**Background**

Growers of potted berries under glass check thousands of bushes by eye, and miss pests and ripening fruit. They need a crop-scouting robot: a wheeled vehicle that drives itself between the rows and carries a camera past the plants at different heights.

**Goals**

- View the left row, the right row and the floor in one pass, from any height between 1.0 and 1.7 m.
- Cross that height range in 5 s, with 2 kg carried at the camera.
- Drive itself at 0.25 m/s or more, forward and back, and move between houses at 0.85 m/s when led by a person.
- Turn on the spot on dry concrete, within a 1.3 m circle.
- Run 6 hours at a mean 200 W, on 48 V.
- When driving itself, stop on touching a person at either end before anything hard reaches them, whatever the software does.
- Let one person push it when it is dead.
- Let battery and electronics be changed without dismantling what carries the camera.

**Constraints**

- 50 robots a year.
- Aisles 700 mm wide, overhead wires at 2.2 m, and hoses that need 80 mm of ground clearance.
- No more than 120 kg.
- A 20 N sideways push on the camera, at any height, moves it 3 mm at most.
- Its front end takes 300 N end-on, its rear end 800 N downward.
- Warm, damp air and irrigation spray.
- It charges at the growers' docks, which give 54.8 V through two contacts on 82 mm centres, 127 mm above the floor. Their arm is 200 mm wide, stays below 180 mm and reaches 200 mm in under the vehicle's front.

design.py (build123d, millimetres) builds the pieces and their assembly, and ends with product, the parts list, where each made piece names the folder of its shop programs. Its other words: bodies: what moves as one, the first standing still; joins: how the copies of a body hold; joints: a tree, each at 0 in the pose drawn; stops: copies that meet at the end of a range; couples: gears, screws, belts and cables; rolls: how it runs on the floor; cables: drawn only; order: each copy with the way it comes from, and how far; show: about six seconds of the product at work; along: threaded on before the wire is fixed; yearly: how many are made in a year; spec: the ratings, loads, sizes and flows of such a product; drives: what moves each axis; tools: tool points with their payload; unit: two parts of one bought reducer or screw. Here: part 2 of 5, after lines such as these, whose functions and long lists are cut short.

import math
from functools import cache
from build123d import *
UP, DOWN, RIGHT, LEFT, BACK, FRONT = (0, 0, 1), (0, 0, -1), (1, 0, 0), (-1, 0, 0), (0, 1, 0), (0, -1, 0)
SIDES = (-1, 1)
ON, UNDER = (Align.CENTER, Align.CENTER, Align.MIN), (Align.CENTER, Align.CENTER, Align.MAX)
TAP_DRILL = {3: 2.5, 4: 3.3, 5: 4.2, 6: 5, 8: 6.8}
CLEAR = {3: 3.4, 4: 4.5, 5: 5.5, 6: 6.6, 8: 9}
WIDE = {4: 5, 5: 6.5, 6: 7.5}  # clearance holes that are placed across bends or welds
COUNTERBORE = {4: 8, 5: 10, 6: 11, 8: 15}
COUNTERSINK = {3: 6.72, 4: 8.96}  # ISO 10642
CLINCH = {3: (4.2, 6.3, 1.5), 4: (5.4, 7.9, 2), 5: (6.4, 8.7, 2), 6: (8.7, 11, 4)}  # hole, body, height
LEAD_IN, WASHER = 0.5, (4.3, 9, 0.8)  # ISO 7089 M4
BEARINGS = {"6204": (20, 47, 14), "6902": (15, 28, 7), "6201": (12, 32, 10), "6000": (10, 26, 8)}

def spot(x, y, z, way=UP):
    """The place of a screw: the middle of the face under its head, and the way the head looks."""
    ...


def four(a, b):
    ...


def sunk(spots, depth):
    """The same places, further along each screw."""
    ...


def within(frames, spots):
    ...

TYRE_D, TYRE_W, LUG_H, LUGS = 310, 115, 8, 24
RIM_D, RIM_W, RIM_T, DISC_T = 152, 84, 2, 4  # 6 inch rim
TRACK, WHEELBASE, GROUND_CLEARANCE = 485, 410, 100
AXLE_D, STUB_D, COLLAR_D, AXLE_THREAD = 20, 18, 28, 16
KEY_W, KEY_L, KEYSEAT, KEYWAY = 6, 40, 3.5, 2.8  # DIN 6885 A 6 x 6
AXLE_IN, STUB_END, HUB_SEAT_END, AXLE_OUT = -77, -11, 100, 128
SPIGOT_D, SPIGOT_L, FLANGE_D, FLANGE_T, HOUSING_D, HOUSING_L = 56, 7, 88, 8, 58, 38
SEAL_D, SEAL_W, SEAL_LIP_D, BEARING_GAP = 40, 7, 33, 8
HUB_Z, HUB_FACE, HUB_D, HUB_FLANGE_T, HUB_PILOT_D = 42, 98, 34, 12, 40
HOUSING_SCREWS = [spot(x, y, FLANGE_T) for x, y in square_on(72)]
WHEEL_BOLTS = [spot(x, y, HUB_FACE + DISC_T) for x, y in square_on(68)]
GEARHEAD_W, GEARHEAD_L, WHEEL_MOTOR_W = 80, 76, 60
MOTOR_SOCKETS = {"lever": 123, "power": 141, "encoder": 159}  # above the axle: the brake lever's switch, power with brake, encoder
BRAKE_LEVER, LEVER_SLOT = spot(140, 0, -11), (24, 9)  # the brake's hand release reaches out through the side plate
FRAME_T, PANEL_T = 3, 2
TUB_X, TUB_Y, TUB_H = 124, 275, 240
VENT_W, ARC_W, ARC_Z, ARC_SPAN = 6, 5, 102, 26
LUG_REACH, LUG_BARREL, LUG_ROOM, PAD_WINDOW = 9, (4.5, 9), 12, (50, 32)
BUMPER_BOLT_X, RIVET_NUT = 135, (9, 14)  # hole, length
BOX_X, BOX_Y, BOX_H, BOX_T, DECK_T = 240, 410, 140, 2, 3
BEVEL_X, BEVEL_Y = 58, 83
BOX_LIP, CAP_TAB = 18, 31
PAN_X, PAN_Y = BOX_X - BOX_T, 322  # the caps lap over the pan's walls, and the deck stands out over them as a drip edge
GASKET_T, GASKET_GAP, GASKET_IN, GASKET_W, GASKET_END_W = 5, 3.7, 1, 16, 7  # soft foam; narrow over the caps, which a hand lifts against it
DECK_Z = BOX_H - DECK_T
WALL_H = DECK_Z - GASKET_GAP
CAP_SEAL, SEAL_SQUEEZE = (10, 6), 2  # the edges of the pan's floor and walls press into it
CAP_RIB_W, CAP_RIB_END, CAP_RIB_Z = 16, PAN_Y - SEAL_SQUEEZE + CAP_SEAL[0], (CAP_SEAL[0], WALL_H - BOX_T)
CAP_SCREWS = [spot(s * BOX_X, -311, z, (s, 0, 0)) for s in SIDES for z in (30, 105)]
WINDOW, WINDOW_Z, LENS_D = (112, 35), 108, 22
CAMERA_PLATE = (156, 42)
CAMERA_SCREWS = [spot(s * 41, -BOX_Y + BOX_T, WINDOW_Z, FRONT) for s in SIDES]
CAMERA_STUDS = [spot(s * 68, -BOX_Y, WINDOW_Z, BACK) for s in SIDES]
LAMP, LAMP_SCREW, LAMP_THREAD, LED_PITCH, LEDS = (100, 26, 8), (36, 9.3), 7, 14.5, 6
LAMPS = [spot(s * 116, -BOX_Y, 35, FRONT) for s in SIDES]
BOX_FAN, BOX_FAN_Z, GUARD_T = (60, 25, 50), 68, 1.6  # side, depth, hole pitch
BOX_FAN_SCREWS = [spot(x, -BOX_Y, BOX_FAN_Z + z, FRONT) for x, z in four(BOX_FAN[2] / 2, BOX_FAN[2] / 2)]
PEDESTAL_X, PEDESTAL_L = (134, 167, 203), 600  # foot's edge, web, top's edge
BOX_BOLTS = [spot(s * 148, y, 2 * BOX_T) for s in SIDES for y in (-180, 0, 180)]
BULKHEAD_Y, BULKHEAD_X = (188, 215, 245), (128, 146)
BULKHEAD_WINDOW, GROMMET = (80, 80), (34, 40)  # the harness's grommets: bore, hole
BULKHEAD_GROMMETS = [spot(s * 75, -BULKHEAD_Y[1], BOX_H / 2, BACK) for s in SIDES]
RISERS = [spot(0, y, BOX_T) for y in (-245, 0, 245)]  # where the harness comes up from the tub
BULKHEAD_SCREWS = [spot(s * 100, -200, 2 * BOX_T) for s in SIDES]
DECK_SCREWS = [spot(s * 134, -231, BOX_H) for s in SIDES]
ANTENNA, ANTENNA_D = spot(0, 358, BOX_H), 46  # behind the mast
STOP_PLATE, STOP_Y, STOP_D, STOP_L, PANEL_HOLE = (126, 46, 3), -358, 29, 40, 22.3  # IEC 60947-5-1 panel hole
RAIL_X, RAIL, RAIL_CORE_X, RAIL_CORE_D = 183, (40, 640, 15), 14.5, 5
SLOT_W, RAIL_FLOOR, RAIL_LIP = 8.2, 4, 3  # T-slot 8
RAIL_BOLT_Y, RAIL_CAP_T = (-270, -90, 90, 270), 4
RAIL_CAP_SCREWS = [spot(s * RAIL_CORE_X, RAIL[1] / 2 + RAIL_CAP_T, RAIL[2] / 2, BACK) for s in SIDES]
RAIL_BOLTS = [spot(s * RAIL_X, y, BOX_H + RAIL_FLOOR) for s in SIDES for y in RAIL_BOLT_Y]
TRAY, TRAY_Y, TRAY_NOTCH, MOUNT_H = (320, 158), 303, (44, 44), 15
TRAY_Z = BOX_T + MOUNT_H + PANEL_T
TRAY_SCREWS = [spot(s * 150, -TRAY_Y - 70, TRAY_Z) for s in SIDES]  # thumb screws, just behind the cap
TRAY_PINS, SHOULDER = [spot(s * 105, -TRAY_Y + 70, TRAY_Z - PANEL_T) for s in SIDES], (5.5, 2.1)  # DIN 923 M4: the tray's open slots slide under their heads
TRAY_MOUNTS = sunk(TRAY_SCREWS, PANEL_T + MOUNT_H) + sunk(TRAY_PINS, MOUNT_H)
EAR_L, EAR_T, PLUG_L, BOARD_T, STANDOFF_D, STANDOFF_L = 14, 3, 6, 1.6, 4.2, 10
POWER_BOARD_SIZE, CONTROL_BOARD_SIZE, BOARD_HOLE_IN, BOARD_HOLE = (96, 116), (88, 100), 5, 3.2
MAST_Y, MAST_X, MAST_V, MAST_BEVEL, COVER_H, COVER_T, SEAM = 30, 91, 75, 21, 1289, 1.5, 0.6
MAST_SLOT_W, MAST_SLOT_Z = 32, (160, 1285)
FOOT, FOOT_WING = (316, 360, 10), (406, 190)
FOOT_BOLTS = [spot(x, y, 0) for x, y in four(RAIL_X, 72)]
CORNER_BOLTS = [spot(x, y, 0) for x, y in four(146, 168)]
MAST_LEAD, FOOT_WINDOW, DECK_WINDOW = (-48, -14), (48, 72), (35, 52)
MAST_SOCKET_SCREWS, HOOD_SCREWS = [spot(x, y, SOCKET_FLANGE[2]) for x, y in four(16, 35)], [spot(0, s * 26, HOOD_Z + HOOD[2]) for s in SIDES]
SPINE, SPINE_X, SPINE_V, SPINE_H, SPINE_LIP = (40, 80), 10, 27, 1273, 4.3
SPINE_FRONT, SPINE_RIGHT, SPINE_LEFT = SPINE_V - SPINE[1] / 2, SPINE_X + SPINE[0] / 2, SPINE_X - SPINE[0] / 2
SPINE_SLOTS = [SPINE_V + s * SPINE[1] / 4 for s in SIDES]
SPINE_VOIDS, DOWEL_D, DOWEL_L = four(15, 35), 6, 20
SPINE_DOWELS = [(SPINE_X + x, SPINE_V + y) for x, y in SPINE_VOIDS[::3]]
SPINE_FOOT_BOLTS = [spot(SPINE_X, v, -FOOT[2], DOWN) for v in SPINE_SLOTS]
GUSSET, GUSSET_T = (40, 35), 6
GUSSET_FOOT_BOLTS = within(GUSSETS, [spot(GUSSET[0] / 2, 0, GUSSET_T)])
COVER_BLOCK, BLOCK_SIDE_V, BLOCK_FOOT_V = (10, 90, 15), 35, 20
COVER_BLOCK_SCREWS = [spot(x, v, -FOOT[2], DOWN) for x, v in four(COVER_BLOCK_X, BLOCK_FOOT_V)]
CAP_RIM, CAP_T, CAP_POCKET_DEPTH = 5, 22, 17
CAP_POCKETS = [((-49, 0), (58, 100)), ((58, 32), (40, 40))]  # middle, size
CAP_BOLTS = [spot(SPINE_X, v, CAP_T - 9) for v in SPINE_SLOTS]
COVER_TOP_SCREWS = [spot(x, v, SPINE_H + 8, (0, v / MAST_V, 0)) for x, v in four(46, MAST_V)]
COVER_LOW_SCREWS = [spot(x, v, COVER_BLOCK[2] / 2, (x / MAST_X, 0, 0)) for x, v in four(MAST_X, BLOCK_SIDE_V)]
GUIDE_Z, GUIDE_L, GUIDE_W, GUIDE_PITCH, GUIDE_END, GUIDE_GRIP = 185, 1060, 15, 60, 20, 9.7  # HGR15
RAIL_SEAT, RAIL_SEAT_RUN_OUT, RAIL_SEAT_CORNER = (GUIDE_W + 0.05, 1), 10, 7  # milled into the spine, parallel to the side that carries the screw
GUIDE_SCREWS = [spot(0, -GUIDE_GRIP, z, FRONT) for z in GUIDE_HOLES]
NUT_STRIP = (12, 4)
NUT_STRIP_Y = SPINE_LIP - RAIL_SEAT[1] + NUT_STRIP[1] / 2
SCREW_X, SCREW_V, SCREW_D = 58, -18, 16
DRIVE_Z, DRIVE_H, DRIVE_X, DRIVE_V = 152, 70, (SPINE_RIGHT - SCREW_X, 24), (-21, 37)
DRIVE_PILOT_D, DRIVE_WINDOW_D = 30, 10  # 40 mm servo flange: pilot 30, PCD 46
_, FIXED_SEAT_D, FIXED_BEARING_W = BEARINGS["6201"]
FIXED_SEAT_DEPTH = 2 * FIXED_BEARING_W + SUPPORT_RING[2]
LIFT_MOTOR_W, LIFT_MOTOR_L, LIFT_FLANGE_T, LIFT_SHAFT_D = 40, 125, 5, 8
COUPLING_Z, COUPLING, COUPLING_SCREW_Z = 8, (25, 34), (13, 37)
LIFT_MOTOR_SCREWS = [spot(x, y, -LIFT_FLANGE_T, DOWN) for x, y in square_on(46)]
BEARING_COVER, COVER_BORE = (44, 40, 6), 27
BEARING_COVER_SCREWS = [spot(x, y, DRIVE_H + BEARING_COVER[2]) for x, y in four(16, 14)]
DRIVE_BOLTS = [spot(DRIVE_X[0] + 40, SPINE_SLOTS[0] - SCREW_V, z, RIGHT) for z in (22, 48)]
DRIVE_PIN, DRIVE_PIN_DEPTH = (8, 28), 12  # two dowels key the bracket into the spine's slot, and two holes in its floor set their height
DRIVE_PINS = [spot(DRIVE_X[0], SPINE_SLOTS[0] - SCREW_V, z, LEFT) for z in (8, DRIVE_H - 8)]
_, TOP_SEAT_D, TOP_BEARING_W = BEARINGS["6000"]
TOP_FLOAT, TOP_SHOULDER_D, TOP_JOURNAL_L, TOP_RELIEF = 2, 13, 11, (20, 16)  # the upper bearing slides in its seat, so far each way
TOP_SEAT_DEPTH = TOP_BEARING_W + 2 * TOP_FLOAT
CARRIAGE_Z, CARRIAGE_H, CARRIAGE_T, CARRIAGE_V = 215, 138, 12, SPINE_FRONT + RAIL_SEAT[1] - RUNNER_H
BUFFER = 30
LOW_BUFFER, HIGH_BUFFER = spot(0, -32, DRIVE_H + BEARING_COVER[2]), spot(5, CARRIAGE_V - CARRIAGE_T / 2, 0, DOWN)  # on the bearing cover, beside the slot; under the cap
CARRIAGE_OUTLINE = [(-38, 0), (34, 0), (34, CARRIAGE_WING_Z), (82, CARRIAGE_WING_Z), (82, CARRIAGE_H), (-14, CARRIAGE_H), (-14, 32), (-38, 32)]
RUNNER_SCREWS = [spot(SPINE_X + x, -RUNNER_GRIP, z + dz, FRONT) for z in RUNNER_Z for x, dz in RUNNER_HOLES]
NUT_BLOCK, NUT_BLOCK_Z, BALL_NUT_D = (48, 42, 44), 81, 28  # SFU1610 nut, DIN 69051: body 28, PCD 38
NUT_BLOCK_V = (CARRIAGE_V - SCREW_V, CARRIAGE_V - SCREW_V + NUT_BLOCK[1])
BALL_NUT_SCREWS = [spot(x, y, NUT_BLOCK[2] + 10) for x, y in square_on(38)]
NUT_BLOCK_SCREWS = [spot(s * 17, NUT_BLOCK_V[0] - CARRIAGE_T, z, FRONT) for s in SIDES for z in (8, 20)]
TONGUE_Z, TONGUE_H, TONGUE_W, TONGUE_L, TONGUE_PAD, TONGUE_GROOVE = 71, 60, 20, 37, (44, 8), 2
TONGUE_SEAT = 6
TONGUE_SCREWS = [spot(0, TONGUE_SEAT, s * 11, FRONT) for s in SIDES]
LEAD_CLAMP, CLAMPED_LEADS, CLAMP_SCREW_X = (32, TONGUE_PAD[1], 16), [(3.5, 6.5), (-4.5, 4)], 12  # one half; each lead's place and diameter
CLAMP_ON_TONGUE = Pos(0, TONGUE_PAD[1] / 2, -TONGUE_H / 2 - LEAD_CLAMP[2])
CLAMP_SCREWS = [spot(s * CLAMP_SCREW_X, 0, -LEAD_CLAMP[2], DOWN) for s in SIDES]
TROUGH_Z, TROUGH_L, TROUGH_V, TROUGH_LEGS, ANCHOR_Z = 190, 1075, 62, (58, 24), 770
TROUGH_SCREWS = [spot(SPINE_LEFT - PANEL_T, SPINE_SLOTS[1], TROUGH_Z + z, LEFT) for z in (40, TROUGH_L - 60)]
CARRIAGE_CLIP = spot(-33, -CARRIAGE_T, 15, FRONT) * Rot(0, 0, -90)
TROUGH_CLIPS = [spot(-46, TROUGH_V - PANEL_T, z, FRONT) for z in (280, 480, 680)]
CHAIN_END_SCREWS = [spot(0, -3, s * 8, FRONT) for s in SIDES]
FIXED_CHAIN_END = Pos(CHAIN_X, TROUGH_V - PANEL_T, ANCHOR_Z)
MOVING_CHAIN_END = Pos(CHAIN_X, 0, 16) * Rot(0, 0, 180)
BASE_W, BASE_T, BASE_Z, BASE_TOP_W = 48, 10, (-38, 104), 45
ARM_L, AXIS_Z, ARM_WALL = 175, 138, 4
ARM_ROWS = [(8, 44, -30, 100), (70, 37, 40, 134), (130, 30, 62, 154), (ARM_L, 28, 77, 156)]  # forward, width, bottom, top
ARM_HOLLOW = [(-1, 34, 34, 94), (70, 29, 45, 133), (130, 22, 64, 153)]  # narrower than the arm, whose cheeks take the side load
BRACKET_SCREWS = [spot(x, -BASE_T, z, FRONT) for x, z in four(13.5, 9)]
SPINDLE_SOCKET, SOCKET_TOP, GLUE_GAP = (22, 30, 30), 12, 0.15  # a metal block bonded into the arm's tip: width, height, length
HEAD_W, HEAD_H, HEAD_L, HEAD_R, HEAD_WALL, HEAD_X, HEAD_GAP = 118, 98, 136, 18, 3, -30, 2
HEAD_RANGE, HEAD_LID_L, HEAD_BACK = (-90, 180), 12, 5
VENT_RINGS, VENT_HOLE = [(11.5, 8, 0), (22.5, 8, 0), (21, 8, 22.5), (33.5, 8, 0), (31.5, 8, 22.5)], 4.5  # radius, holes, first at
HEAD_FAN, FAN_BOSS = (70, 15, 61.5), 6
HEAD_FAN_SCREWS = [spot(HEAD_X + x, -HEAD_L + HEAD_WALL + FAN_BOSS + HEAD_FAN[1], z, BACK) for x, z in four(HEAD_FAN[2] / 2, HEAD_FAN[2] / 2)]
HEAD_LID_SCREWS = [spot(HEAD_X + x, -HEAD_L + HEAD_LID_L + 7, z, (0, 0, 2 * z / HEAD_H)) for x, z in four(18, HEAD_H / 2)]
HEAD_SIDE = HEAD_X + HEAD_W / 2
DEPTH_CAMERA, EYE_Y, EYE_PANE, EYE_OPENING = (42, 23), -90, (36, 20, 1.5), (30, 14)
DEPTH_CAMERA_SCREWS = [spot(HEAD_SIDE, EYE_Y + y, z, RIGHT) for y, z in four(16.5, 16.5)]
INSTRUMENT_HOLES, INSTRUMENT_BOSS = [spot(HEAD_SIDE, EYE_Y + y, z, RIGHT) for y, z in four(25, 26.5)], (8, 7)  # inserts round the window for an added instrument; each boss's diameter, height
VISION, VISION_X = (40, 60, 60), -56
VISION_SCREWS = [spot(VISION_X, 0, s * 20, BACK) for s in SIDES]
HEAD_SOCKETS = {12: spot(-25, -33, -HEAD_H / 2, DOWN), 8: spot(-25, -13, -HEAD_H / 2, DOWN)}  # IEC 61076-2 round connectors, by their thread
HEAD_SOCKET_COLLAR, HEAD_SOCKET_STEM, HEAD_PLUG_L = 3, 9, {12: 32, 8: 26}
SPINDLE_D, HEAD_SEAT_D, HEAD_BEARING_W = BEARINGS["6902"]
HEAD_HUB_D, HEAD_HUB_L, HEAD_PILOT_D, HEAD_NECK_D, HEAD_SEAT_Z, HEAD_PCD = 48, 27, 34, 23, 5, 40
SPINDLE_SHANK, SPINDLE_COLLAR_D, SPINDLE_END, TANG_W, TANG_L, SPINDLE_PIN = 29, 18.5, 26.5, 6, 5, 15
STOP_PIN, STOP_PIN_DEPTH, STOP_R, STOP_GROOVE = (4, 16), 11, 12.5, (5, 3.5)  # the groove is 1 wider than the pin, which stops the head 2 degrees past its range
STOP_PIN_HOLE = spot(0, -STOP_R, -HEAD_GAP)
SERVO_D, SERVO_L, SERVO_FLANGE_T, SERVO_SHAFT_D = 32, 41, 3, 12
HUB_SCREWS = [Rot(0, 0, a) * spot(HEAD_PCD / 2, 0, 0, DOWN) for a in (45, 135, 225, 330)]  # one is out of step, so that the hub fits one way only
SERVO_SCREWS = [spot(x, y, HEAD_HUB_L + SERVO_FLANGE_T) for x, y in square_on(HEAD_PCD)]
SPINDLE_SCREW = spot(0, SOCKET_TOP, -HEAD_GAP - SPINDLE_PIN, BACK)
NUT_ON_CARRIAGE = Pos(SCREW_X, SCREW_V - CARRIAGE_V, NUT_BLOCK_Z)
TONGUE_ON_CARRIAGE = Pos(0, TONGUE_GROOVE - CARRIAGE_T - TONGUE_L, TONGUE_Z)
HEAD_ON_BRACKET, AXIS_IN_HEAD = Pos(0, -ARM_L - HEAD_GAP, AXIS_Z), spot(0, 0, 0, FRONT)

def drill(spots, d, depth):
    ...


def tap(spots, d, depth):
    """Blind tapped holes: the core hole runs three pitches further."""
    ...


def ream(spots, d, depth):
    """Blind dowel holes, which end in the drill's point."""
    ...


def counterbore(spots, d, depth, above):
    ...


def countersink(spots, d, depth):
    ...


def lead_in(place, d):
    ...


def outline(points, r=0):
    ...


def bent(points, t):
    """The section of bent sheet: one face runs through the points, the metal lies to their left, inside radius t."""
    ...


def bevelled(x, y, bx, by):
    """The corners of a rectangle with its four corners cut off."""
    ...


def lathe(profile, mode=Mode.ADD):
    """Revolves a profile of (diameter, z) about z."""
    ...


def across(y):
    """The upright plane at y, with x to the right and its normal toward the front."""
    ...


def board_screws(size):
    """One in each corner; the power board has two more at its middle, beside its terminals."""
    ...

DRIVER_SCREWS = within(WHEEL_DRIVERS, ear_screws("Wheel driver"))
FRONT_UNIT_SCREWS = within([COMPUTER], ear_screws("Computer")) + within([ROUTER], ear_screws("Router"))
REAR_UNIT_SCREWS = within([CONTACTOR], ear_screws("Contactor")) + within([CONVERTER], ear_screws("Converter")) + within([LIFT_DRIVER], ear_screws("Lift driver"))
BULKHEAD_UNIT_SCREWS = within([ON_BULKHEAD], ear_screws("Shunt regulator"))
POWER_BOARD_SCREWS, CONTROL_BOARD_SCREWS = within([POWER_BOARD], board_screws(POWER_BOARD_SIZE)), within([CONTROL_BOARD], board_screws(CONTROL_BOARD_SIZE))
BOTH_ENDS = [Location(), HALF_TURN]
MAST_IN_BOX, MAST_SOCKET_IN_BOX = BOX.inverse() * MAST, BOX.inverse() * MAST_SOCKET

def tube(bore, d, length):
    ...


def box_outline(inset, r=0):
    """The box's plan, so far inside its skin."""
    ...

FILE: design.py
def make_box_pan():
    """Floor and long sides of the box."""
    with BuildPart() as p:
        extrude(Plane.XZ * bent([(BOX_LIP - PAN_X, WALL_H), (-PAN_X, WALL_H), (-PAN_X, 0), (PAN_X, 0), (PAN_X, WALL_H), (PAN_X - BOX_LIP, WALL_H)], BOX_T), PAN_Y, both=True)
        extrude(box_outline(BOX_T + CAP_SEAL[1] - SEAL_SQUEEZE), BOX_T, UP)
        with BuildSketch(), Locations((0, -350)), GridLocations(14, 1, 11, 1):
            SlotOverall(50, VENT_W, rotation=90)  # air outlet
        extrude(amount=BOX_T, mode=Mode.SUBTRACT)
        drill(RISERS, GROMMET[1], BOX_T)
        drill(BOX_BOLTS, WIDE[6], 2 * BOX_T)
        drill(within(BOTH_ENDS, BULKHEAD_SCREWS), CLINCH[5][0], 2 * BOX_T)
        drill(within(BOTH_ENDS, TRAY_MOUNTS) + DRIVER_SCREWS, CLINCH[4][0], 10)
        drill(within(BOTH_ENDS, CAP_SCREWS), CLINCH[4][0], 2 * BOX_T)
    return p.part


def cap_blank():
    """A bevelled end of the box, with a tab over each side wall. Its bends run its whole height, and need no relief."""
    y, crease = BOX_Y - BEVEL_Y, BOX_X - BEVEL_X
    extrude(bent([(-BOX_X, CAP_TAB - y), (-BOX_X, -y), (-crease, -BOX_Y), (crease, -BOX_Y), (BOX_X, -y), (BOX_X, CAP_TAB - y)], BOX_T), WALL_H, UP)
    drill(CAP_SCREWS, WIDE[4], BOX_T)


def cap_lining(width, end, r):
    """A band along the inside of a cap, as far as y = -end."""
    with BuildSketch() as s:
        add(box_outline(BOX_T, r))
        add(box_outline(BOX_T + width, r), mode=Mode.SUBTRACT)
        with Locations((0, -end)):
            Rectangle(2 * BOX_X, BOX_Y, align=(Align.CENTER, Align.MAX), mode=Mode.INTERSECT)
    return s.face()


def make_cap_rib():
    """Two are welded into each cap: the upper one is the deck gasket's land from wall to wall, the lower one backs the seal."""
    band = cap_lining(CAP_RIB_W, CAP_RIB_END, 1.5 * BOX_T)
    with BuildPart() as p:
        extrude(band.fillet_2d(1, band.vertices().group_by(Axis.Y)[-1]), BOX_T, UP)
    return p.part


LAMP_SCREWS = [spot(s * LAMP_SCREW[0], s * LAMP_SCREW[1], -BOX_T, DOWN) for s in SIDES]


def make_front_cap():
    with BuildPart() as p:
        cap_blank()
        with BuildSketch(across(-BOX_Y)), Locations((0, WINDOW_Z)):
            RectangleRounded(*WINDOW, 3)
        extrude(amount=-BOX_T, mode=Mode.SUBTRACT)
        drill(sunk(CAMERA_STUDS, -BOX_T), 4, BOX_T)
        drill(within(LAMPS, LAMP_SCREWS), CLEAR[4], BOX_T)
        drill(LAMPS, 12, BOX_T)
    return p.part


def make_rear_cap():
    with BuildPart() as p:
        cap_blank()
        with BuildSketch(across(-BOX_Y)):
            for z, length in ((-20, 32), (-10, 50), (0, 54), (10, 50), (20, 32)):
                with Locations((0, BOX_FAN_Z + z)):
                    SlotOverall(length, VENT_W)
        extrude(amount=-BOX_T, mode=Mode.SUBTRACT)
        drill(BOX_FAN_SCREWS, CLEAR[4], BOX_T)
    return p.part


def make_camera_plate():
    with BuildPart() as p:
        with BuildSketch(across(BOX_T - BOX_Y)), Locations((0, WINDOW_Z)):
            RectangleRounded(*CAMERA_PLATE, 3)
            Circle(LENS_D / 2 + 0.3, mode=Mode.SUBTRACT)
        extrude(amount=-BOX_T)
        drill(CAMERA_SCREWS + sunk(CAMERA_STUDS, -2 * BOX_T), CLEAR[4], BOX_T)
    return p.part


def make_pedestal():
    """Leads the mast's load from a deck rail down to the tub."""
    foot, web, top = PEDESTAL_X
    with BuildPart() as p:
        extrude(Plane.XZ * bent([(foot, BOX_T), (web, BOX_T), (web, DECK_Z - BOX_T), (top, DECK_Z - BOX_T)], BOX_T), PEDESTAL_L / 2, both=True)
        with BuildSketch(Plane((web, 0, BOX_H / 2), x_dir=BACK, z_dir=RIGHT)), GridLocations(140, 1, 4, 1):
            RectangleRounded(100, 76, 20)
        extrude(amount=-BOX_T, mode=Mode.SUBTRACT)
        drill(BOX_BOLTS, WIDE[6], BOX_T)
        drill(RAIL_BOLTS, CLINCH[5][0], 12)
    return p.part


def make_bulkhead():
    """Braces floor and deck against sway, and carries the harness. The front one holds the remote's receiver, the rear one cools the shunt regulator."""
    foot, web, top = BULKHEAD_Y
    with BuildPart() as p:
        extrude(Plane.YZ * bent([(-top, DECK_Z - BOX_T), (-web - BOX_T, DECK_Z - BOX_T), (-web - BOX_T, BOX_T), (-foot, BOX_T)], BOX_T), BULKHEAD_X[1], both=True)
        with Locations(*[(s * (BULKHEAD_X[0] + 20), -web, 0) for s in SIDES]):
            Box(40, 60, 16, align=ON, mode=Mode.SUBTRACT)
        with BuildSketch(across(-web)), Locations((0, BOX_H / 2)):
            RectangleRounded(*BULKHEAD_WINDOW, 20)
        extrude(amount=BOX_T, mode=Mode.SUBTRACT)
        drill(BULKHEAD_GROMMETS, GROMMET[1], BOX_T)
        drill(BULKHEAD_SCREWS, WIDE[5], BOX_T)
        drill(DECK_SCREWS, CLINCH[5][0], 10)
        drill(BULKHEAD_UNIT_SCREWS, CLINCH[4][0], 10)
    return p.part


def tray(end, unit_screws, standoffs):
    """It is wired from above, before the deck goes on. With its leads unplugged by hand and its two thumb screws out, it is drawn out through the end cap's opening."""
    slot = SHOULDER[0] + 0.5
    with BuildPart() as p:
        with BuildSketch(Plane.XY.offset(TRAY_Z)):
            with Locations((0, end * TRAY_Y)):
                RectangleRounded(*TRAY, 6)
            with Locations((0, end * (TRAY_Y - TRAY[1] / 2))):
                RectangleRounded(TRAY_NOTCH[0], 2 * TRAY_NOTCH[1], 12, mode=Mode.SUBTRACT)
            with Locations(*[Location((at.position.X, -end * at.position.Y), 90 + 90 * end) for at in TRAY_PINS]):
                Circle(slot / 2, mode=Mode.SUBTRACT)
                add(outline([(-slot / 2, 0), (slot / 2, 0), (slot / 2, 4), (slot + 1, 10), (-slot - 1, 10), (-slot / 2, 4)]), mode=Mode.SUBTRACT)
        extrude(amount=-PANEL_T)
        drill(within(BOTH_ENDS, TRAY_SCREWS), WIDE[4], PANEL_T)
        drill(unit_screws, CLINCH[4][0], 10)
        drill(standoffs, STANDOFF_D, 15)
    return p.part


def make_front_tray():
    return tray(-1, FRONT_UNIT_SCREWS, CONTROL_BOARD_SCREWS)


def make_rear_tray():
    return tray(1, REAR_UNIT_SCREWS, POWER_BOARD_SCREWS)


def make_deck():
    with BuildPart() as p:
        extrude(Plane.XY.offset(DECK_Z) * outline(bevelled(BOX_X, BOX_Y, BEVEL_X, BEVEL_Y), 4), DECK_T, UP)
        drill(RAIL_BOLTS + within(BOTH_ENDS, DECK_SCREWS), WIDE[5], 10)
        drill(within([MAST_IN_BOX], CORNER_BOLTS), CLINCH[6][0], 30)
        drill([spot(0, STOP_Y, BOX_H)], PANEL_HOLE, DECK_T)
        with BuildSketch(Plane(MAST_SOCKET_IN_BOX)):
            RectangleRounded(*DECK_WINDOW, 3)
        extrude(amount=-DECK_T, mode=Mode.SUBTRACT)
        drill(within([MAST_SOCKET_IN_BOX], MAST_SOCKET_SCREWS), CLINCH[4][0], 10)
        drill([ANTENNA], 12.4, DECK_T)
    return p.part


def make_deck_gasket():
    """Lies all round on the walls' lips, the cap seals' ends and the caps' upper ribs. It keeps spray out; the box breathes through its filter and its floor."""
    with BuildSketch() as opening:
        add(box_outline(GASKET_IN + GASKET_END_W))
        Rectangle(2 * (BOX_X - GASKET_IN - GASKET_W), 2 * BOX_Y, mode=Mode.INTERSECT)
        fillet(opening.vertices(), 4)
    with BuildPart() as p:
        with BuildSketch():
            add(box_outline(GASKET_IN, 4))
            add(opening.sketch, mode=Mode.SUBTRACT)
        extrude(amount=-GASKET_T)
    return p.part


def make_stop_plate():
    with BuildPart() as p:
        with BuildSketch():
            RectangleRounded(*STOP_PLATE[:2], 4)
            Circle(PANEL_HOLE / 2, mode=Mode.SUBTRACT)
        extrude(amount=STOP_PLATE[2])
    return p.part


def rail_section():
    w, _, h = RAIL
    half = [(SLOT_W / 2, h), (SLOT_W / 2, h - RAIL_LIP), (8, h - RAIL_LIP), (8, RAIL_FLOOR)]
    with BuildSketch() as s:
        with Locations((0, h / 2)):
            RectangleRounded(w, h, 1.5)
            with GridLocations(2 * RAIL_CORE_X, 1, 2, 1):
                Circle(RAIL_CORE_D / 2, mode=Mode.SUBTRACT)
        add(outline(half + [(-x, z) for x, z in half[::-1]]), mode=Mode.SUBTRACT)
    return s.face()


def make_deck_rail():
    with BuildPart() as p:
        extrude(Plane.XZ * rail_section(), RAIL[1] / 2, both=True)
        counterbore([spot(0, y, RAIL_FLOOR) for y in RAIL_BOLT_Y], 5, RAIL_FLOOR, RAIL[2])
        drill(sunk(RAIL_CAP_SCREWS, RAIL_CAP_T), 6, 12)
    return p.part


# Mast

def make_mast_foot():
    with BuildPart() as p:
        with BuildSketch() as s:
            Rectangle(*FOOT[:2])
            Rectangle(*FOOT_WING)
            fillet(s.vertices(), 6)
            with Locations(MAST_LEAD):
                RectangleRounded(*FOOT_WINDOW, 6, mode=Mode.SUBTRACT)
        extrude(amount=-FOOT[2])
        drill(FOOT_BOLTS + CORNER_BOLTS, 7, FOOT[2])
        drill(SPINE_FOOT_BOLTS, CLEAR[8], FOOT[2])
        drill(COVER_BLOCK_SCREWS, CLEAR[4], FOOT[2])
        drill(GUSSET_FOOT_BOLTS, 6, GUSSET_T + FOOT[2])
        drill([spot(x, v, 0) for x, v in SPINE_DOWELS], DOWEL_D, FOOT[2])
    return p.part


def spine_section():
    """A 40 x 80 profile with six T-slots 8. The two that would hold nothing are closed, which stiffens it against twist."""
    w, d = SPINE
    half = [(0, SLOT_W / 2), (-SPINE_LIP, SLOT_W / 2), (-SPINE_LIP, 10), (-6.8, 10), (-12.3, 4.5)]
    void = [(17, -7), (17, 7), (12.5, 7), (6.5, 13), (-6.5, 13), (-12.5, 7)]
    left_front, *open_slots, rear = [Location((x, y), 90 - 180 * x / w) for x, y in four(w / 2, d / 4)] + [Location((0, t * d / 2), t * 90) for t in SIDES]
    with BuildSketch() as s:
        RectangleRounded(w, d, 4)
        for slots, side in ((open_slots, half), ((left_front, rear), half[2:])):
            with Locations(*slots):
                add(outline(side + [(x, -y) for x, y in side[::-1]]), mode=Mode.SUBTRACT)
        add(outline(void + [(-x, -y) for x, y in void]), mode=Mode.SUBTRACT)
        with GridLocations(1, d / 2, 1, 2):
            Circle(TAP_DRILL[8] / 2, mode=Mode.SUBTRACT)
        with Locations(*SPINE_VOIDS):
            Circle(DOWEL_D / 2 + 0.1, mode=Mode.SUBTRACT)
    return s.face()


SPINE_ENDS = [spot(0, v - SPINE_V, z, way) for v in SPINE_SLOTS for z, way in ((0, DOWN), (SPINE_H, UP))]
SPINE_PIN_HOLES = [spot(SPINE[0] / 4, SPINE_SLOTS[0] - SPINE_V, DRIVE_Z + at.position.Z, RIGHT) for at in DRIVE_PINS]  # from inside the slot to the screw port

RAIL_SEAT_MIDDLE, RAIL_SEAT_SIZE = (0, -SPINE[1] / 2, GUIDE_Z + GUIDE_L / 2), (GUIDE_L + 2 * RAIL_SEAT_RUN_OUT, RAIL_SEAT[0])


def make_spine():
    with BuildPart() as p:
        extrude(spine_section(), SPINE_H, UP)
        with BuildSketch(Plane(RAIL_SEAT_MIDDLE, x_dir=UP, z_dir=FRONT)):
            RectangleRounded(*RAIL_SEAT_SIZE, RAIL_SEAT_CORNER)
        extrude(amount=-RAIL_SEAT[1], mode=Mode.SUBTRACT)
        drill(SPINE_ENDS, 8, 23)
        ream(SPINE_PIN_HOLES, SLOT_W, SPINE[0] / 4)
    return p.part


def make_nut_strip():
    """Lies in the spine's front slot, and takes the guide rail's screws."""
    with BuildPart() as p:
        with Locations((0, NUT_STRIP_Y, 0)):
            Box(*NUT_STRIP, GUIDE_L, align=ON)
        drill(GUIDE_SCREWS, 4, 20)
    return p.part


BLOCK_SIDE_HOLES = [spot(COVER_BLOCK[0] / 2, s * BLOCK_SIDE_V, COVER_BLOCK[2] / 2, RIGHT) for s in SIDES]
BLOCK_FOOT_HOLES = [spot(0, s * BLOCK_FOOT_V, 0, DOWN) for s in SIDES]


def make_cover_block():
    with BuildPart() as p:
        Box(*COVER_BLOCK, align=ON)
        drill(BLOCK_SIDE_HOLES, 4, COVER_BLOCK[0])
        tap(BLOCK_FOOT_HOLES, 4, 10)
    return p.part


def mast_cover(side):
    corners = bevelled(MAST_X, MAST_V, MAST_BEVEL, MAST_BEVEL)[1:5]
    with BuildPart() as p:
        extrude(bent([(SEAM / 2, -MAST_V), *corners, (SEAM / 2, MAST_V)], COVER_T), COVER_H, UP)
        with BuildSketch(across(-MAST_V)), Locations((0, sum(MAST_SLOT_Z) / 2)):
            SlotOverall(MAST_SLOT_Z[1] - MAST_SLOT_Z[0], MAST_SLOT_W, rotation=90)
        extrude(amount=-COVER_T, mode=Mode.SUBTRACT)
        drill(COVER_LOW_SCREWS, WIDE[4], COVER_T)
        for screw_place in COVER_TOP_SCREWS:
            with BuildSketch(Plane(screw_place)):
                SlotOverall(CLEAR[4] + 2, CLEAR[4], rotation=90)  # takes up the spine's sawn length
            extrude(amount=-COVER_T, mode=Mode.SUBTRACT)
        if side < 0:
            mirror(about=Plane.YZ, mode=Mode.REPLACE)
    return p.part


def make_right_cover():
    return mast_cover(1)


def make_left_cover():
    return mast_cover(-1)


CAP_DOWELS = [spot(x, v, 0, DOWN) for x, v in SPINE_DOWELS]
CAP_COVER_HOLES = within([Pos(0, 0, -SPINE_H)], sunk(COVER_TOP_SCREWS, COVER_T))


def cap_outlines():
    """The rim, and the spigot that the covers close on."""
    return outline(bevelled(MAST_X + 0.5, MAST_V + 0.5, MAST_BEVEL, MAST_BEVEL), 4), outline(bevelled(MAST_X - COVER_T - 0.3, MAST_V - COVER_T, MAST_BEVEL, MAST_BEVEL), 3)


def make_top_cap():
    """Closes the mast, and guides the ball screw's floating bearing; two pins locate it on the spine."""
    rim, spigot = cap_outlines()
    with BuildPart() as p:
        extrude(Plane.XY.offset(CAP_T) * rim, CAP_RIM, DOWN)
        chamfer(p.edges().group_by(Axis.Z)[-1], 1)
        extrude(spigot, CAP_T - CAP_RIM, UP)
        with BuildSketch():
            for at, size in CAP_POCKETS:
                with Locations(at):
                    RectangleRounded(*size, 10)
        extrude(amount=CAP_POCKET_DEPTH, mode=Mode.SUBTRACT)
        drill([spot(SCREW_X, SCREW_V, 0, DOWN)], TOP_SEAT_D, TOP_SEAT_DEPTH)
        lead_in(spot(SCREW_X, SCREW_V, 0, DOWN), TOP_SEAT_D)
        drill([spot(SCREW_X, SCREW_V, 0, DOWN)], *TOP_RELIEF)
        counterbore(CAP_BOLTS, 8, CAP_T, CAP_T)
        drill(CAP_DOWELS, DOWEL_D, DOWEL_L / 2)
        tap([HIGH_BUFFER], 6, 12)
        tap(CAP_COVER_HOLES, 4, 9)
    return p.part


# Lift

DRIVE_WINDOWS = [spot(0, DRIVE_V[0], z, FRONT) for z in COUPLING_SCREW_Z]


def drive_outline():
    return outline([(DRIVE_X[0], DRIVE_V[0]), (DRIVE_X[1], DRIVE_V[0]), (DRIVE_X[1], DRIVE_V[1]), (DRIVE_X[0], DRIVE_V[1])], 2)


def make_drive_bracket():
    """Holds the lift motor in line with the ball screw's fixed bearings."""
    with BuildPart() as p:
        extrude(drive_outline(), DRIVE_H, UP)
        drill([spot(0, 0, DRIVE_H)], DRIVE_PILOT_D, DRIVE_H)
        drill([spot(0, 0, DRIVE_H)], FIXED_SEAT_D, FIXED_SEAT_DEPTH)
        lead_in(spot(0, 0, DRIVE_H), FIXED_SEAT_D)
        lead_in(spot(0, 0, 0, DOWN), DRIVE_PILOT_D)
        tap(sunk(LIFT_MOTOR_SCREWS, LIFT_FLANGE_T), 4, 9)
        tap(sunk(BEARING_COVER_SCREWS, BEARING_COVER[2]), 4, 9)
        counterbore(DRIVE_BOLTS, 6, 40, 20)
        drill(DRIVE_WINDOWS, DRIVE_WINDOW_D, 10)
        ream(DRIVE_PINS, DRIVE_PIN[0], DRIVE_PIN_DEPTH + 1)
    return p.part


def make_bearing_cover():
    """Clamps the fixed bearings, and reaches forward to carry the lower buffer."""
    with BuildPart() as p:
        with BuildSketch():
            RectangleRounded(*BEARING_COVER[:2], 4)
            SlotCenterPoint((0, LOW_BUFFER.position.Y / 2), (0, 0), BUFFER)
            Circle(COVER_BORE / 2, mode=Mode.SUBTRACT)
        extrude(amount=BEARING_COVER[2])
        drill(sunk(BEARING_COVER_SCREWS, DRIVE_H), CLEAR[4], BEARING_COVER[2])
        drill(sunk([LOW_BUFFER], DRIVE_H), 6, BEARING_COVER[2])
    return p.part


CARRIAGE_NUT_HOLES = within([NUT_ON_CARRIAGE], NUT_BLOCK_SCREWS)
CARRIAGE_TONGUE_HOLES = within([TONGUE_ON_CARRIAGE], sunk(TONGUE_SCREWS, TONGUE_L - TONGUE_SEAT))
CARRIAGE_CHAIN_HOLES = [*within([MOVING_CHAIN_END], CHAIN_END_SCREWS), CARRIAGE_CLIP]

def make_carriage_plate():
    with BuildPart() as p:
        extrude(Plane.XZ * outline(CARRIAGE_OUTLINE, 7), CARRIAGE_T, FRONT)
        with Locations((0, -CARRIAGE_T, 0)):
            Box(TONGUE_W + 0.1, 2 * TONGUE_GROOVE, CARRIAGE_H, align=ON, mode=Mode.SUBTRACT)
        counterbore(RUNNER_SCREWS, 4, CARRIAGE_T, CARRIAGE_T)
        drill(CARRIAGE_NUT_HOLES, CLEAR[5], CARRIAGE_T)
        drill(CARRIAGE_TONGUE_HOLES, 5, CARRIAGE_T)
        drill(CARRIAGE_CHAIN_HOLES, 3, 20)
    return p.part


def nut_block_outline():
    x = NUT_BLOCK[0] / 2
    return outline([(-x, NUT_BLOCK_V[0]), (x, NUT_BLOCK_V[0]), (x, NUT_BLOCK_V[1]), (-x, NUT_BLOCK_V[1])], 1)


def make_nut_block():
    with BuildPart() as p:
        extrude(nut_block_outline(), NUT_BLOCK[2], UP)
        drill([spot(0, 0, NUT_BLOCK[2])], BALL_NUT_D, NUT_BLOCK[2])
        lead_in(spot(0, 0, NUT_BLOCK[2]), BALL_NUT_D)
        tap(sunk(BALL_NUT_SCREWS, 10), 5, 12)
        tap(sunk(NUT_BLOCK_SCREWS, CARRIAGE_T), 5, 10)
    return p.part


def tongue_outline():
    half = [(TONGUE_PAD[0] / 2, 0), (TONGUE_PAD[0] / 2, TONGUE_PAD[1]), (TONGUE_W / 2, TONGUE_PAD[1]), (TONGUE_W / 2, TONGUE_L)]
    return half + [(-x, y) for x, y in half[::-1]]


TONGUE_CLAMP_HOLES = within([CLAMP_ON_TONGUE], sunk(CLAMP_SCREWS, 2 * LEAD_CLAMP[2]))


def make_tongue():
    """Reaches from the carriage through the mast's slot, and ends in a pad for the bracket."""
    with BuildPart() as p:
        extrude(outline(tongue_outline()), TONGUE_H / 2, both=True)
        counterbore(TONGUE_SCREWS, 5, TONGUE_L, TONGUE_L)
        drill(BRACKET_SCREWS, 4, BASE_T + TONGUE_PAD[1])
        tap(TONGUE_CLAMP_HOLES, 3, 10)
    return p.part


def make_lead_clamp():
    """One of two halves under the tongue: they grip the head's leads, and keep them off the slot's edges."""
    with BuildPart() as p:
        with BuildSketch():
            RectangleRounded(*LEAD_CLAMP[:2], 1.5)
        extrude(amount=-LEAD_CLAMP[2])
        with BuildSketch(Plane.XZ):
            for x, d in CLAMPED_LEADS:
                with Locations((x, 0)):
                    Circle(d / 2 - 0.15)
        extrude(amount=LEAD_CLAMP[1], both=True, mode=Mode.SUBTRACT)
        drill(CLAMP_SCREWS, CLEAR[3], LEAD_CLAMP[2])
    return p.part


TROUGH_NUT_HOLES = sunk(within([FIXED_CHAIN_END], CHAIN_END_SCREWS), 3) + TROUGH_CLIPS


def make_chain_trough():
    with BuildPart() as p:
        corner = [(SPINE_LEFT, TROUGH_V - TROUGH_LEGS[1]), (SPINE_LEFT, TROUGH_V), (SPINE_LEFT - TROUGH_LEGS[0], TROUGH_V)]
        extrude(Plane.XY.offset(TROUGH_Z) * bent(corner, PANEL_T), TROUGH_L, UP)
        drill(TROUGH_SCREWS, CLEAR[4], PANEL_T)
        drill(TROUGH_NUT_HOLES, CLINCH[3][0], 10)
    return p.part


# Head

def arm_loft(rows, wall, mode):
    sections = [across(-y) * outline([(wall - w / 2, z0 + wall), (w / 2 - wall, z0 + wall), (w / 2 - wall, z1 - wall), (wall - w / 2, z1 - wall)], 6 - wall) for y, w, z0, z1 in rows]
    loft(sections, mode=mode)


def socket_section(gap=0):
    """The front of the spindle's socket, in the frame of the head's joint."""
    x, top, bottom = SPINDLE_SOCKET[0] / 2 + gap, SOCKET_TOP + gap, SOCKET_TOP - SPINDLE_SOCKET[1] - gap
    return Pos(0, 0, -HEAD_GAP) * outline([(-x, bottom), (x, bottom), (x, top), (-x, top)], 2 + gap)


def make_head_bracket():
    """A hollow arm, solid at its screws and its tip, that rises from its base plate to the head's spindle."""
    with BuildPart() as p:
        half = [(BASE_W / 2, BASE_Z[0]), (BASE_W / 2, 30), (BASE_TOP_W / 2, BASE_Z[1])]
        extrude(Plane.XZ * outline(half + [(-x, z) for x, z in half[::-1]], 4), BASE_T, FRONT)
        arm_loft(ARM_ROWS, 0, Mode.ADD)
        arm_loft(ARM_HOLLOW, ARM_WALL, Mode.SUBTRACT)
        drill(BRACKET_SCREWS, CLEAR[4], BASE_T)
        drill(sunk(BRACKET_SCREWS, -50), WASHER[1] + 0.6, 50)
        extrude(HEAD_ON_BRACKET * AXIS_IN_HEAD * socket_section(GLUE_GAP), SPINDLE_SOCKET[2], BACK, mode=Mode.SUBTRACT)
        drill(sunk([HEAD_ON_BRACKET * AXIS_IN_HEAD * SPINDLE_SCREW], -12), COUNTERBORE[5], 12)
    return p.part


def make_spindle_socket():
    """Gives the spindle a reamed seat and its screw a metal face, and carries the head's stop pin."""
    with BuildPart() as p:
        extrude(socket_section(), SPINDLE_SOCKET[2], DOWN)
        drill([spot(0, 0, -HEAD_GAP)], SPINDLE_D, SPINDLE_SOCKET[2])
        lead_in(spot(0, 0, -HEAD_GAP), SPINDLE_D)
        drill([SPINDLE_SCREW], CLEAR[5], SOCKET_TOP)
        ream([STOP_PIN_HOLE], STOP_PIN[0], STOP_PIN_DEPTH + 1)
    return p.part


def head_section(y, inset=0):
    with BuildSketch() as s, Locations((HEAD_X, 0)):
        RectangleRounded(HEAD_W - 2 * inset, HEAD_H - 2 * inset, HEAD_R - inset)
    return across(y) * s.face()


def make_head_housing():
    length = HEAD_L - HEAD_LID_L
    with BuildPart() as p:
        extrude(head_section(0), length, FRONT)
        fillet(p.edges().group_by(Axis.Y)[-1], 3)
        extrude(head_section(-HEAD_BACK, HEAD_WALL), length, FRONT, mode=Mode.SUBTRACT)
        with Locations(*sunk(INSTRUMENT_HOLES, 1)):
            Cylinder(INSTRUMENT_BOSS[0] / 2, HEAD_WALL - 1 + INSTRUMENT_BOSS[1], align=UNDER)
        drill(INSTRUMENT_HOLES, 4, 7.5)
        for size, depth in ((EYE_OPENING, HEAD_WALL), ((EYE_PANE[0] + 0.6, EYE_PANE[1] + 0.6), EYE_PANE[2])):
            with BuildSketch(Plane((HEAD_SIDE, EYE_Y, 0), x_dir=BACK, z_dir=RIGHT)):
                RectangleRounded(*size, 5)
            extrude(amount=-depth, mode=Mode.SUBTRACT)
        with BuildSketch(across(0)), Locations((VISION_X + 6, 0)), GridLocations(1, 76, 1, 2):
            SlotOverall(44, VENT_HOLE)  # air outlets
        extrude(amount=HEAD_BACK, mode=Mode.SUBTRACT)
        drill([spot(0, 0, 0, BACK)], HEAD_PILOT_D + 0.4, HEAD_BACK)
        countersink(within([AXIS_IN_HEAD], HUB_SCREWS) + VISION_SCREWS, 3, HEAD_BACK)
        countersink(DEPTH_CAMERA_SCREWS + HEAD_LID_SCREWS, 3, HEAD_WALL)
        for d, at in HEAD_SOCKETS.items():
            drill([at], d + 0.4, HEAD_WALL)
    return p.part


def make_head_lid():
    """The head's face, with the fan's vent."""
    joint, inside = HEAD_LID_L - HEAD_L, HEAD_WALL - HEAD_L
    with BuildPart() as p:
        extrude(head_section(joint), HEAD_LID_L, FRONT)
        fillet(p.edges().group_by(Axis.Y)[0], 4)
        extrude(head_section(joint, HEAD_WALL + 0.3), 3, BACK)  # locating lip
        extrude(head_section(joint + 3, HEAD_WALL + 2), HEAD_LID_L + 3 - HEAD_WALL, FRONT, mode=Mode.SUBTRACT)
        with Locations(*[(s.position.X, inside, math.copysign(HEAD_H / 2 - HEAD_WALL - 4.5, s.position.Z)) for s in HEAD_LID_SCREWS]):
            Box(11, HEAD_LID_L + 10, 9, align=(Align.CENTER, Align.MIN, Align.CENTER))
        with Locations(*sunk(HEAD_FAN_SCREWS, HEAD_FAN[1])):
            Cylinder(4.5, FAN_BOSS, align=UNDER)
        drill(sunk(HEAD_FAN_SCREWS, HEAD_FAN[1]) + sunk(HEAD_LID_SCREWS, HEAD_WALL), 4, 7.5)
        with BuildSketch(Plane((HEAD_X, inside, 0), x_dir=RIGHT, z_dir=FRONT)):
            Circle(VENT_HOLE / 2)
            for r, count, first in VENT_RINGS:
                with PolarLocations(r, count, first):
                    Circle(VENT_HOLE / 2)
        extrude(amount=HEAD_WALL, mode=Mode.SUBTRACT)
    return p.part


def make_head_window():
    with BuildPart() as p:
        with BuildSketch():
            RectangleRounded(*EYE_PANE[:2], 5)
        extrude(amount=-EYE_PANE[2])
    return p.part


def head_hub_profile():
    """Outside and bore, each from the front."""
    return ([(HEAD_HUB_D - 1, HEAD_HUB_L), (HEAD_HUB_D, HEAD_HUB_L - 0.5), (HEAD_HUB_D, HEAD_BACK), (HEAD_PILOT_D, HEAD_BACK), (HEAD_PILOT_D, 0.5), (HEAD_PILOT_D - 1, 0)],
            [(HEAD_SEAT_D + 1, HEAD_HUB_L), (HEAD_SEAT_D, HEAD_HUB_L - 0.5), (HEAD_SEAT_D, HEAD_SEAT_Z), (HEAD_NECK_D, HEAD_SEAT_Z), (HEAD_NECK_D, 0)])


def stop_path():
    """The way of the stop pin, as the hub sees it."""
    return Edge.make_circle(STOP_R, start_angle=HEAD_RANGE[0] - 90, end_angle=HEAD_RANGE[1] - 90)


def make_head_hub():
    outside, bore = head_hub_profile()
    with BuildPart() as p:
        lathe(outside + bore[::-1])
        with BuildSketch():
            SlotArc(stop_path(), STOP_GROOVE[0])
        extrude(amount=STOP_GROOVE[1], mode=Mode.SUBTRACT)
        tap(sunk(HUB_SCREWS, HEAD_BACK), 3, 6)
        tap(sunk(SERVO_SCREWS, SERVO_FLANGE_T), 3, 8)
    return p.part


SPINDLE_GROOVE = (SPINDLE_D - 0.7, HEAD_SEAT_Z + 2 * HEAD_BEARING_W, HEAD_SEAT_Z + 2 * HEAD_BEARING_W + 1.1)  # DIN 471 15 x 1
SPINDLE_CROSS_HOLE = spot(0, SPINDLE_D / 2, -HEAD_GAP - SPINDLE_PIN, BACK)


def spindle_profile():
    """From the front to the collar, and from the back to the collar."""
    seat, shank, back = SPINDLE_D + 0.01, SPINDLE_D - 0.02, -HEAD_GAP - SPINDLE_SHANK
    return ([(seat - 1, SPINDLE_END), (seat, SPINDLE_END - 0.5), (seat, HEAD_SEAT_Z), (SPINDLE_COLLAR_D, HEAD_SEAT_Z), (SPINDLE_COLLAR_D, -HEAD_GAP)],
            [(shank - 2, back), (shank, back + 1), (shank, -HEAD_GAP)])


def make_head_spindle():
    """Stands fast in its socket; the servo's tang pushes against its slot."""
    front, back = spindle_profile()
    d, z0, z1 = SPINDLE_GROOVE
    with BuildPart() as p:
        lathe([(0, SPINDLE_END), *front, *back[::-1], (0, back[0][1])])
        lathe([(d, z0), (SPINDLE_COLLAR_D, z0), (SPINDLE_COLLAR_D, z1), (d, z1)], Mode.SUBTRACT)
        with Locations((0, 0, SPINDLE_END)):
            Box(TANG_W + 0.05, SPINDLE_COLLAR_D, TANG_L + 0.5, align=UNDER, mode=Mode.SUBTRACT)
        drill([SPINDLE_CROSS_HOLE], 5, SPINDLE_D)
    return p.part


# Circuit boards

def bare_board(size):
    with BuildPart() as p:
        Box(*size, BOARD_T, align=ON)
        drill(board_screws(size), BOARD_HOLE, BOARD_T)
    return p.part


def make_power_board():
    return bare_board(POWER_BOARD_SIZE)


def make_control_board():
    return bare_board(CONTROL_BOARD_SIZE)


# Standard parts

def hexagon(af, height, z=0, mode=Mode.ADD):
    extrude(Plane.XY.offset(z) * outline([(af / math.sqrt(3) * math.cos(k * math.pi / 3), af / math.sqrt(3) * math.sin(k * math.pi / 3)) for k in range(6)]), height, UP, mode=mode)


@cache
def screw(standard, d, length):
    shank = [(0, -length), (0.8 * d, -length), (d, 0.1 * d - length)]
    with BuildPart() as p:
        if standard == "ISO4017":
            lathe([*shank, (d, 0), (0, 0)])
            hexagon(13, 5.3)
        elif standard == "ISO4762":
            head = {3: 5.5, 4: 7, 5: 8.5, 6: 10, 8: 13}[d]
            lathe([*shank, (d, 0), (head, 0), (head, 0.9 * d), (0.9 * head, d), (0, d)])
            hexagon(0.8 * d, d, 0.45 * d, Mode.SUBTRACT)
        elif standard == "ISO7380":
            head = {3: 5.7, 4: 7.6, 5: 9.5, 6: 10.5}[d]
            lathe([*shank, (d, 0), (head, 0), (head, 0.08 * d), (0.8 * head, 0.33 * d), (0.45 * head, 0.55 * d), (0, 0.55 * d)])
            hexagon(0.6 * d, d, 0.15 * d, Mode.SUBTRACT)
        else:
            lathe([*shank, (d, (d - COUNTERSINK[d]) / 2), (COUNTERSINK[d], 0), (0, 0)])
            hexagon(0.6 * d, d, -0.45 * d, Mode.SUBTRACT)
    return p.part


@cache
def nut(d, af, height, collar=0):
    with BuildPart() as p:
        hexagon(af, height)
        if collar:
            Cylinder(0.45 * af, height + collar, align=ON)
        Hole(d / 2)
    return p.part


@cache
def clinch_nut(d):
    hole, body, height = CLINCH[d]
    with BuildPart() as p:
        lathe([(d, -0.9), (hole, -0.9), (hole, 0), (body, 0), (body, height), (d, height)])
    return p.part


@cache
def rivet_nut():
    d, length = RIVET_NUT
    with BuildPart() as p:
        lathe([(d, 0), (d, -length), (6, -length), (6, -6), (CLEAR[6], -6), (CLEAR[6], 0)])
    return p.part


@cache
def insert():
    with BuildPart() as p:
        Cylinder(2, 6, align=UNDER)
        Hole(3 / 2)
    return p.part


@cache
def pin(d, length):
    with BuildPart() as p:
        lathe([(0, 0), (0.8 * d, 0), (d, 0.1 * d), (d, length - 0.1 * d), (0.8 * d, length), (0, length)])
    return p.part


@cache
def bearing_ring(name, outer):
    bore, d, width = BEARINGS[name]
    split = bore + 0.32 * (d - bore)
    return tube(split + 0.6, d, width) if outer else tube(bore, split, width)


@cache
def circlip(groove, d, t):
    with BuildPart() as p:
        add(tube(groove, d, t))
        Box(d, 3, t, align=(Align.MIN, Align.CENTER, Align.MIN), mode=Mode.SUBTRACT)
    return p.part


@cache
def key():
    with BuildPart() as p:
        with BuildSketch(Plane((0, 0, 0), x_dir=UP, z_dir=RIGHT)):
            SlotOverall(KEY_L, KEY_W)
        extrude(amount=KEY_W)
    return p.part


@cache
def shaft_seal():
    with BuildPart() as p:
        lathe([(SEAL_D, 0), (SEAL_D, SEAL_W), (COLLAR_D + 2, SEAL_W), (COLLAR_D - 0.3, 3), (COLLAR_D + 3, 2), (COLLAR_D + 4, 5), (SEAL_D - 3, 5), (SEAL_D - 3, 0)])
    return p.part


@cache
def grommet(bore, hole, t):
    """Its groove takes a sheet from z = -t to 0."""
    lip = hole + min(6, hole / 4 + 1)
    with BuildPart() as p:
        lathe([(bore, 2), (lip, 2), (lip, 0), (hole, 0), (hole, -t), (lip, -t), (lip, -t - 2), (bore, -t - 2)])
    return p.part


@cache
def t_nut(d):
    """For T-slot 8; z = 0 is under the slot's lips, and the slot runs along x."""
    with BuildPart() as p:
        Box(16, 14, 4.5, align=UNDER)
        Box(16, SLOT_W - 0.4, 2.5, align=ON)
        Hole(d / 2)
    return p.part


@cache
def rubber_mount(d, height, stud, socket):
    with BuildPart() as p:
        Cylinder(d / 2, height, align=ON)
        Cylinder(stud[0] / 2, stud[1], align=UNDER)
        if socket:
            drill([spot(0, 0, height)], stud[0], socket)
    return p.part


@cache
def shoulder_screw():
    """DIN 923 M4, its shoulder on z = 0."""
    d, length = SHOULDER
    with BuildPart() as p:
        lathe([(0, -6), (3.2, -6), (4, -5.6), (4, 0), (d, 0), (d, length), (8.5, length), (8.5, length + 2.4), (0, length + 2.4)])
        with Locations((0, 0, length + 2.4)):
            Box(10, 1.2, 1.2, align=UNDER, mode=Mode.SUBTRACT)
    return p.part


@cache
def thumb_screw():
    """DIN 464 M4 x 8, drawn without its knurl."""
    with BuildPart() as p:
        lathe([(0, -8), (3.2, -8), (4, -7.6), (4, 0), (8, 0), (8, 6), (16, 6), (16, 9.5), (0, 9.5)])
    return p.part


@cache
def ring_lug():
    """Its barrel is bent up at a right angle."""
    (d, length), t = LUG_BARREL, WASHER[2]
    with BuildPart() as p:
        with BuildSketch():
            Circle(WASHER[1] / 2)
            Rectangle(d + 1, LUG_REACH + d / 2 + 0.5, align=(Align.CENTER, Align.MAX))
            Circle(WASHER[0] / 2, mode=Mode.SUBTRACT)
        extrude(amount=t)
        with Locations((0, -LUG_REACH, 0)):
            Cylinder(d / 2, length, align=ON)
    return p.part


def head_socket(d):
    """A round panel socket: its collar on z = 0, its nut's thread below, its plug's thread above."""
    with BuildPart() as p:
        Cylinder(d / 2, HEAD_SOCKET_STEM, align=UNDER)
        Cylinder(d / 2, HEAD_SOCKET_COLLAR + 8, align=ON)
        hexagon(d + 3, HEAD_SOCKET_COLLAR)
    return p.part


def head_plug(d):
    """Coupling nut and moulded grip, standing on the socket's collar."""
    length = HEAD_PLUG_L[d]
    with BuildPart() as p:
        lathe([(d, 0), (d + 3, 0), (d + 3, 12), (d + 1, 12), (d + 1, length - 8), (0.7 * d, length), (0, length), (0, 9), (d, 9)])
    return p.part


# Bought units

TYRE_Z = TRACK / 2 - TUB_X


def carcass(wall):
    """The tyre's section under its tread blocks, so far inside its skin."""
    r, w = TYRE_D / 2 - LUG_H - wall, TYRE_W / 2 - wall
    crown, shoulder, buttress, wide, bead = (r, 20), (r - 5, w - 12), (r - 24 + wall, w - 3), (r - 44 + wall, w - 3.5), (RIM_D / 2 - wall / 5, RIM_W / 2 - 1.5 * wall)
    flip = lambda q: (q[0], -q[1])
    top = Wire.make_polygon([flip(buttress), flip(shoulder), flip(crown), crown, shoulder, buttress], close=False)
    return Plane.XZ * Face(Wire([*top.edges(), Edge.make_three_point_arc(buttress, wide, bead), Edge.make_line(bead, flip(bead)), Edge.make_three_point_arc(flip(bead), flip(wide), flip(buttress))]))


@cache
def tyre():
    r, w = TYRE_D / 2, TYRE_W / 2
    chevron = [(-16, -5), (-16, 5), (1, 30), (17, 26), (3, 4), (3, -4), (17, -26), (1, -30)]
    shoulder_block = [(-16, 35), (-10, w), (14, w), (6, 36)]
    half = [(r + 2, 30), (r - 1, 33), (r - 5, w - 8), (r - 14, w + 1), (r - 40, w + 1)]
    with BuildPart() as tread:
        for block in (chevron, shoulder_block, [(y, -z) for y, z in shoulder_block]):
            extrude(Plane.YZ.offset(r - 26) * outline(block), 28, RIGHT)
        extrude(Plane.XZ * outline(half + [(x, -z) for x, z in half[::-1]]), 20, both=True, mode=Mode.INTERSECT)
        Cylinder(r, 2 * TYRE_W, rotation=(0, 0, 180), mode=Mode.INTERSECT)
    with BuildPart() as p:
        revolve(carcass(0), Axis.Z)
        with PolarLocations(0, LUGS):
            add(tread.part)
        revolve(carcass(5), Axis.Z, mode=Mode.SUBTRACT)
    return p.part


@cache
def rim():
    z0, z1, well = TYRE_Z - RIM_W / 2, TYRE_Z + RIM_W / 2, RIM_D - 2 * RIM_T
    with BuildPart() as p:
        lathe([(RIM_D, z0), (RIM_D + 2, z0), (RIM_D + 20, z0 - 7), (RIM_D + 20, z0 - 9), (well, z0 - 2), (well, HUB_FACE), (HUB_PILOT_D, HUB_FACE), (HUB_PILOT_D, HUB_FACE + DISC_T),
               (well, HUB_FACE + DISC_T), (well, z1 + 2), (RIM_D + 20, z1 + 9), (RIM_D + 20, z1 + 7), (RIM_D + 2, z1), (RIM_D, z1)])
        drill(WHEEL_BOLTS, CLEAR[8], DISC_T)
        with Locations(Location((well / 2, 0, z1 - 16), (0, -60, 0))):
            Cylinder(3.5, 24, align=ON)  # valve
    return p.part


GEAR_MID, HOLLOW_SHAFT_D = -FRAME_T - GEARHEAD_L / 2, 30
MOTOR_PLUG_Z = GEAR_MID - WHEEL_MOTOR_W / 2 - PLUG_L


@cache
def wheel_gearmotor():
    """Right-angle gearhead, with motor, brake and encoder standing on it. The first of the brake lever's travel opens a switch in it."""
    with BuildPart() as p:
        with BuildSketch(Plane.XY.offset(-FRAME_T)), Locations((8, 0)):
            RectangleRounded(GEARHEAD_W + 16, GEARHEAD_W, 8)
        extrude(amount=-GEARHEAD_L)
        upright = Plane((GEARHEAD_W / 2 + 16, 0, GEAR_MID), x_dir=BACK, z_dir=RIGHT)
        extrude(upright * outline(bevelled(WHEEL_MOTOR_W / 2, WHEEL_MOTOR_W / 2, 7, 7)), 94, RIGHT)
        with Locations(upright.offset(94).location):
            Cylinder(WHEEL_MOTOR_W / 2 - 2, 26, align=ON)
        with Locations(*[(x, 0, MOTOR_PLUG_Z) for x in MOTOR_SOCKETS.values()]):
            Cylinder(7, PLUG_L + 4, align=ON)
        face = [spot(0, 0, -FRAME_T)]
        drill(face, SPIGOT_D, SPIGOT_L - FRAME_T + 0.3)
        drill(face, SEAL_D, -STUB_END - FRAME_T)
        drill(face, HOLLOW_SHAFT_D + 0.1, GEARHEAD_L)
        with Locations((0, 0, GEAR_MID)):
            Cylinder(HOLLOW_SHAFT_D / 2 + 2.05, GEARHEAD_L / 2 + 0.1, mode=Mode.SUBTRACT)
        drill(sunk(HOUSING_SCREWS, FLANGE_T + FRAME_T), 6, 16)
        drill([BRAKE_LEVER], 6, 10)
    return p.part


@cache
def brake_lever():
    """Pushed down, it latches and holds the brake open, and the stop loop with it."""
    with BuildPart() as p:
        lathe([(0, -8), (6, -8), (6, 0), (7, 0), (7, 24), (12, 26), (14, 38), (11, 41), (0, 41)])
    return p.part


@cache
def hollow_shaft():
    length = GEARHEAD_L + FRAME_T + STUB_END - 1
    with BuildPart() as p:
        with Locations((0, 0, -FRAME_T - GEARHEAD_L)):
            add(tube(STUB_D, HOLLOW_SHAFT_D, length))
            with Locations((0, 0, GEARHEAD_L / 4)):
                add(tube(STUB_D, HOLLOW_SHAFT_D + 4, GEARHEAD_L / 2))  # between the gearhead's own bearings
            Box(STUB_D / 2 + KEYWAY, KEY_W + 0.04, length, align=(Align.MIN, Align.CENTER, Align.MIN), mode=Mode.SUBTRACT)
    return p.part
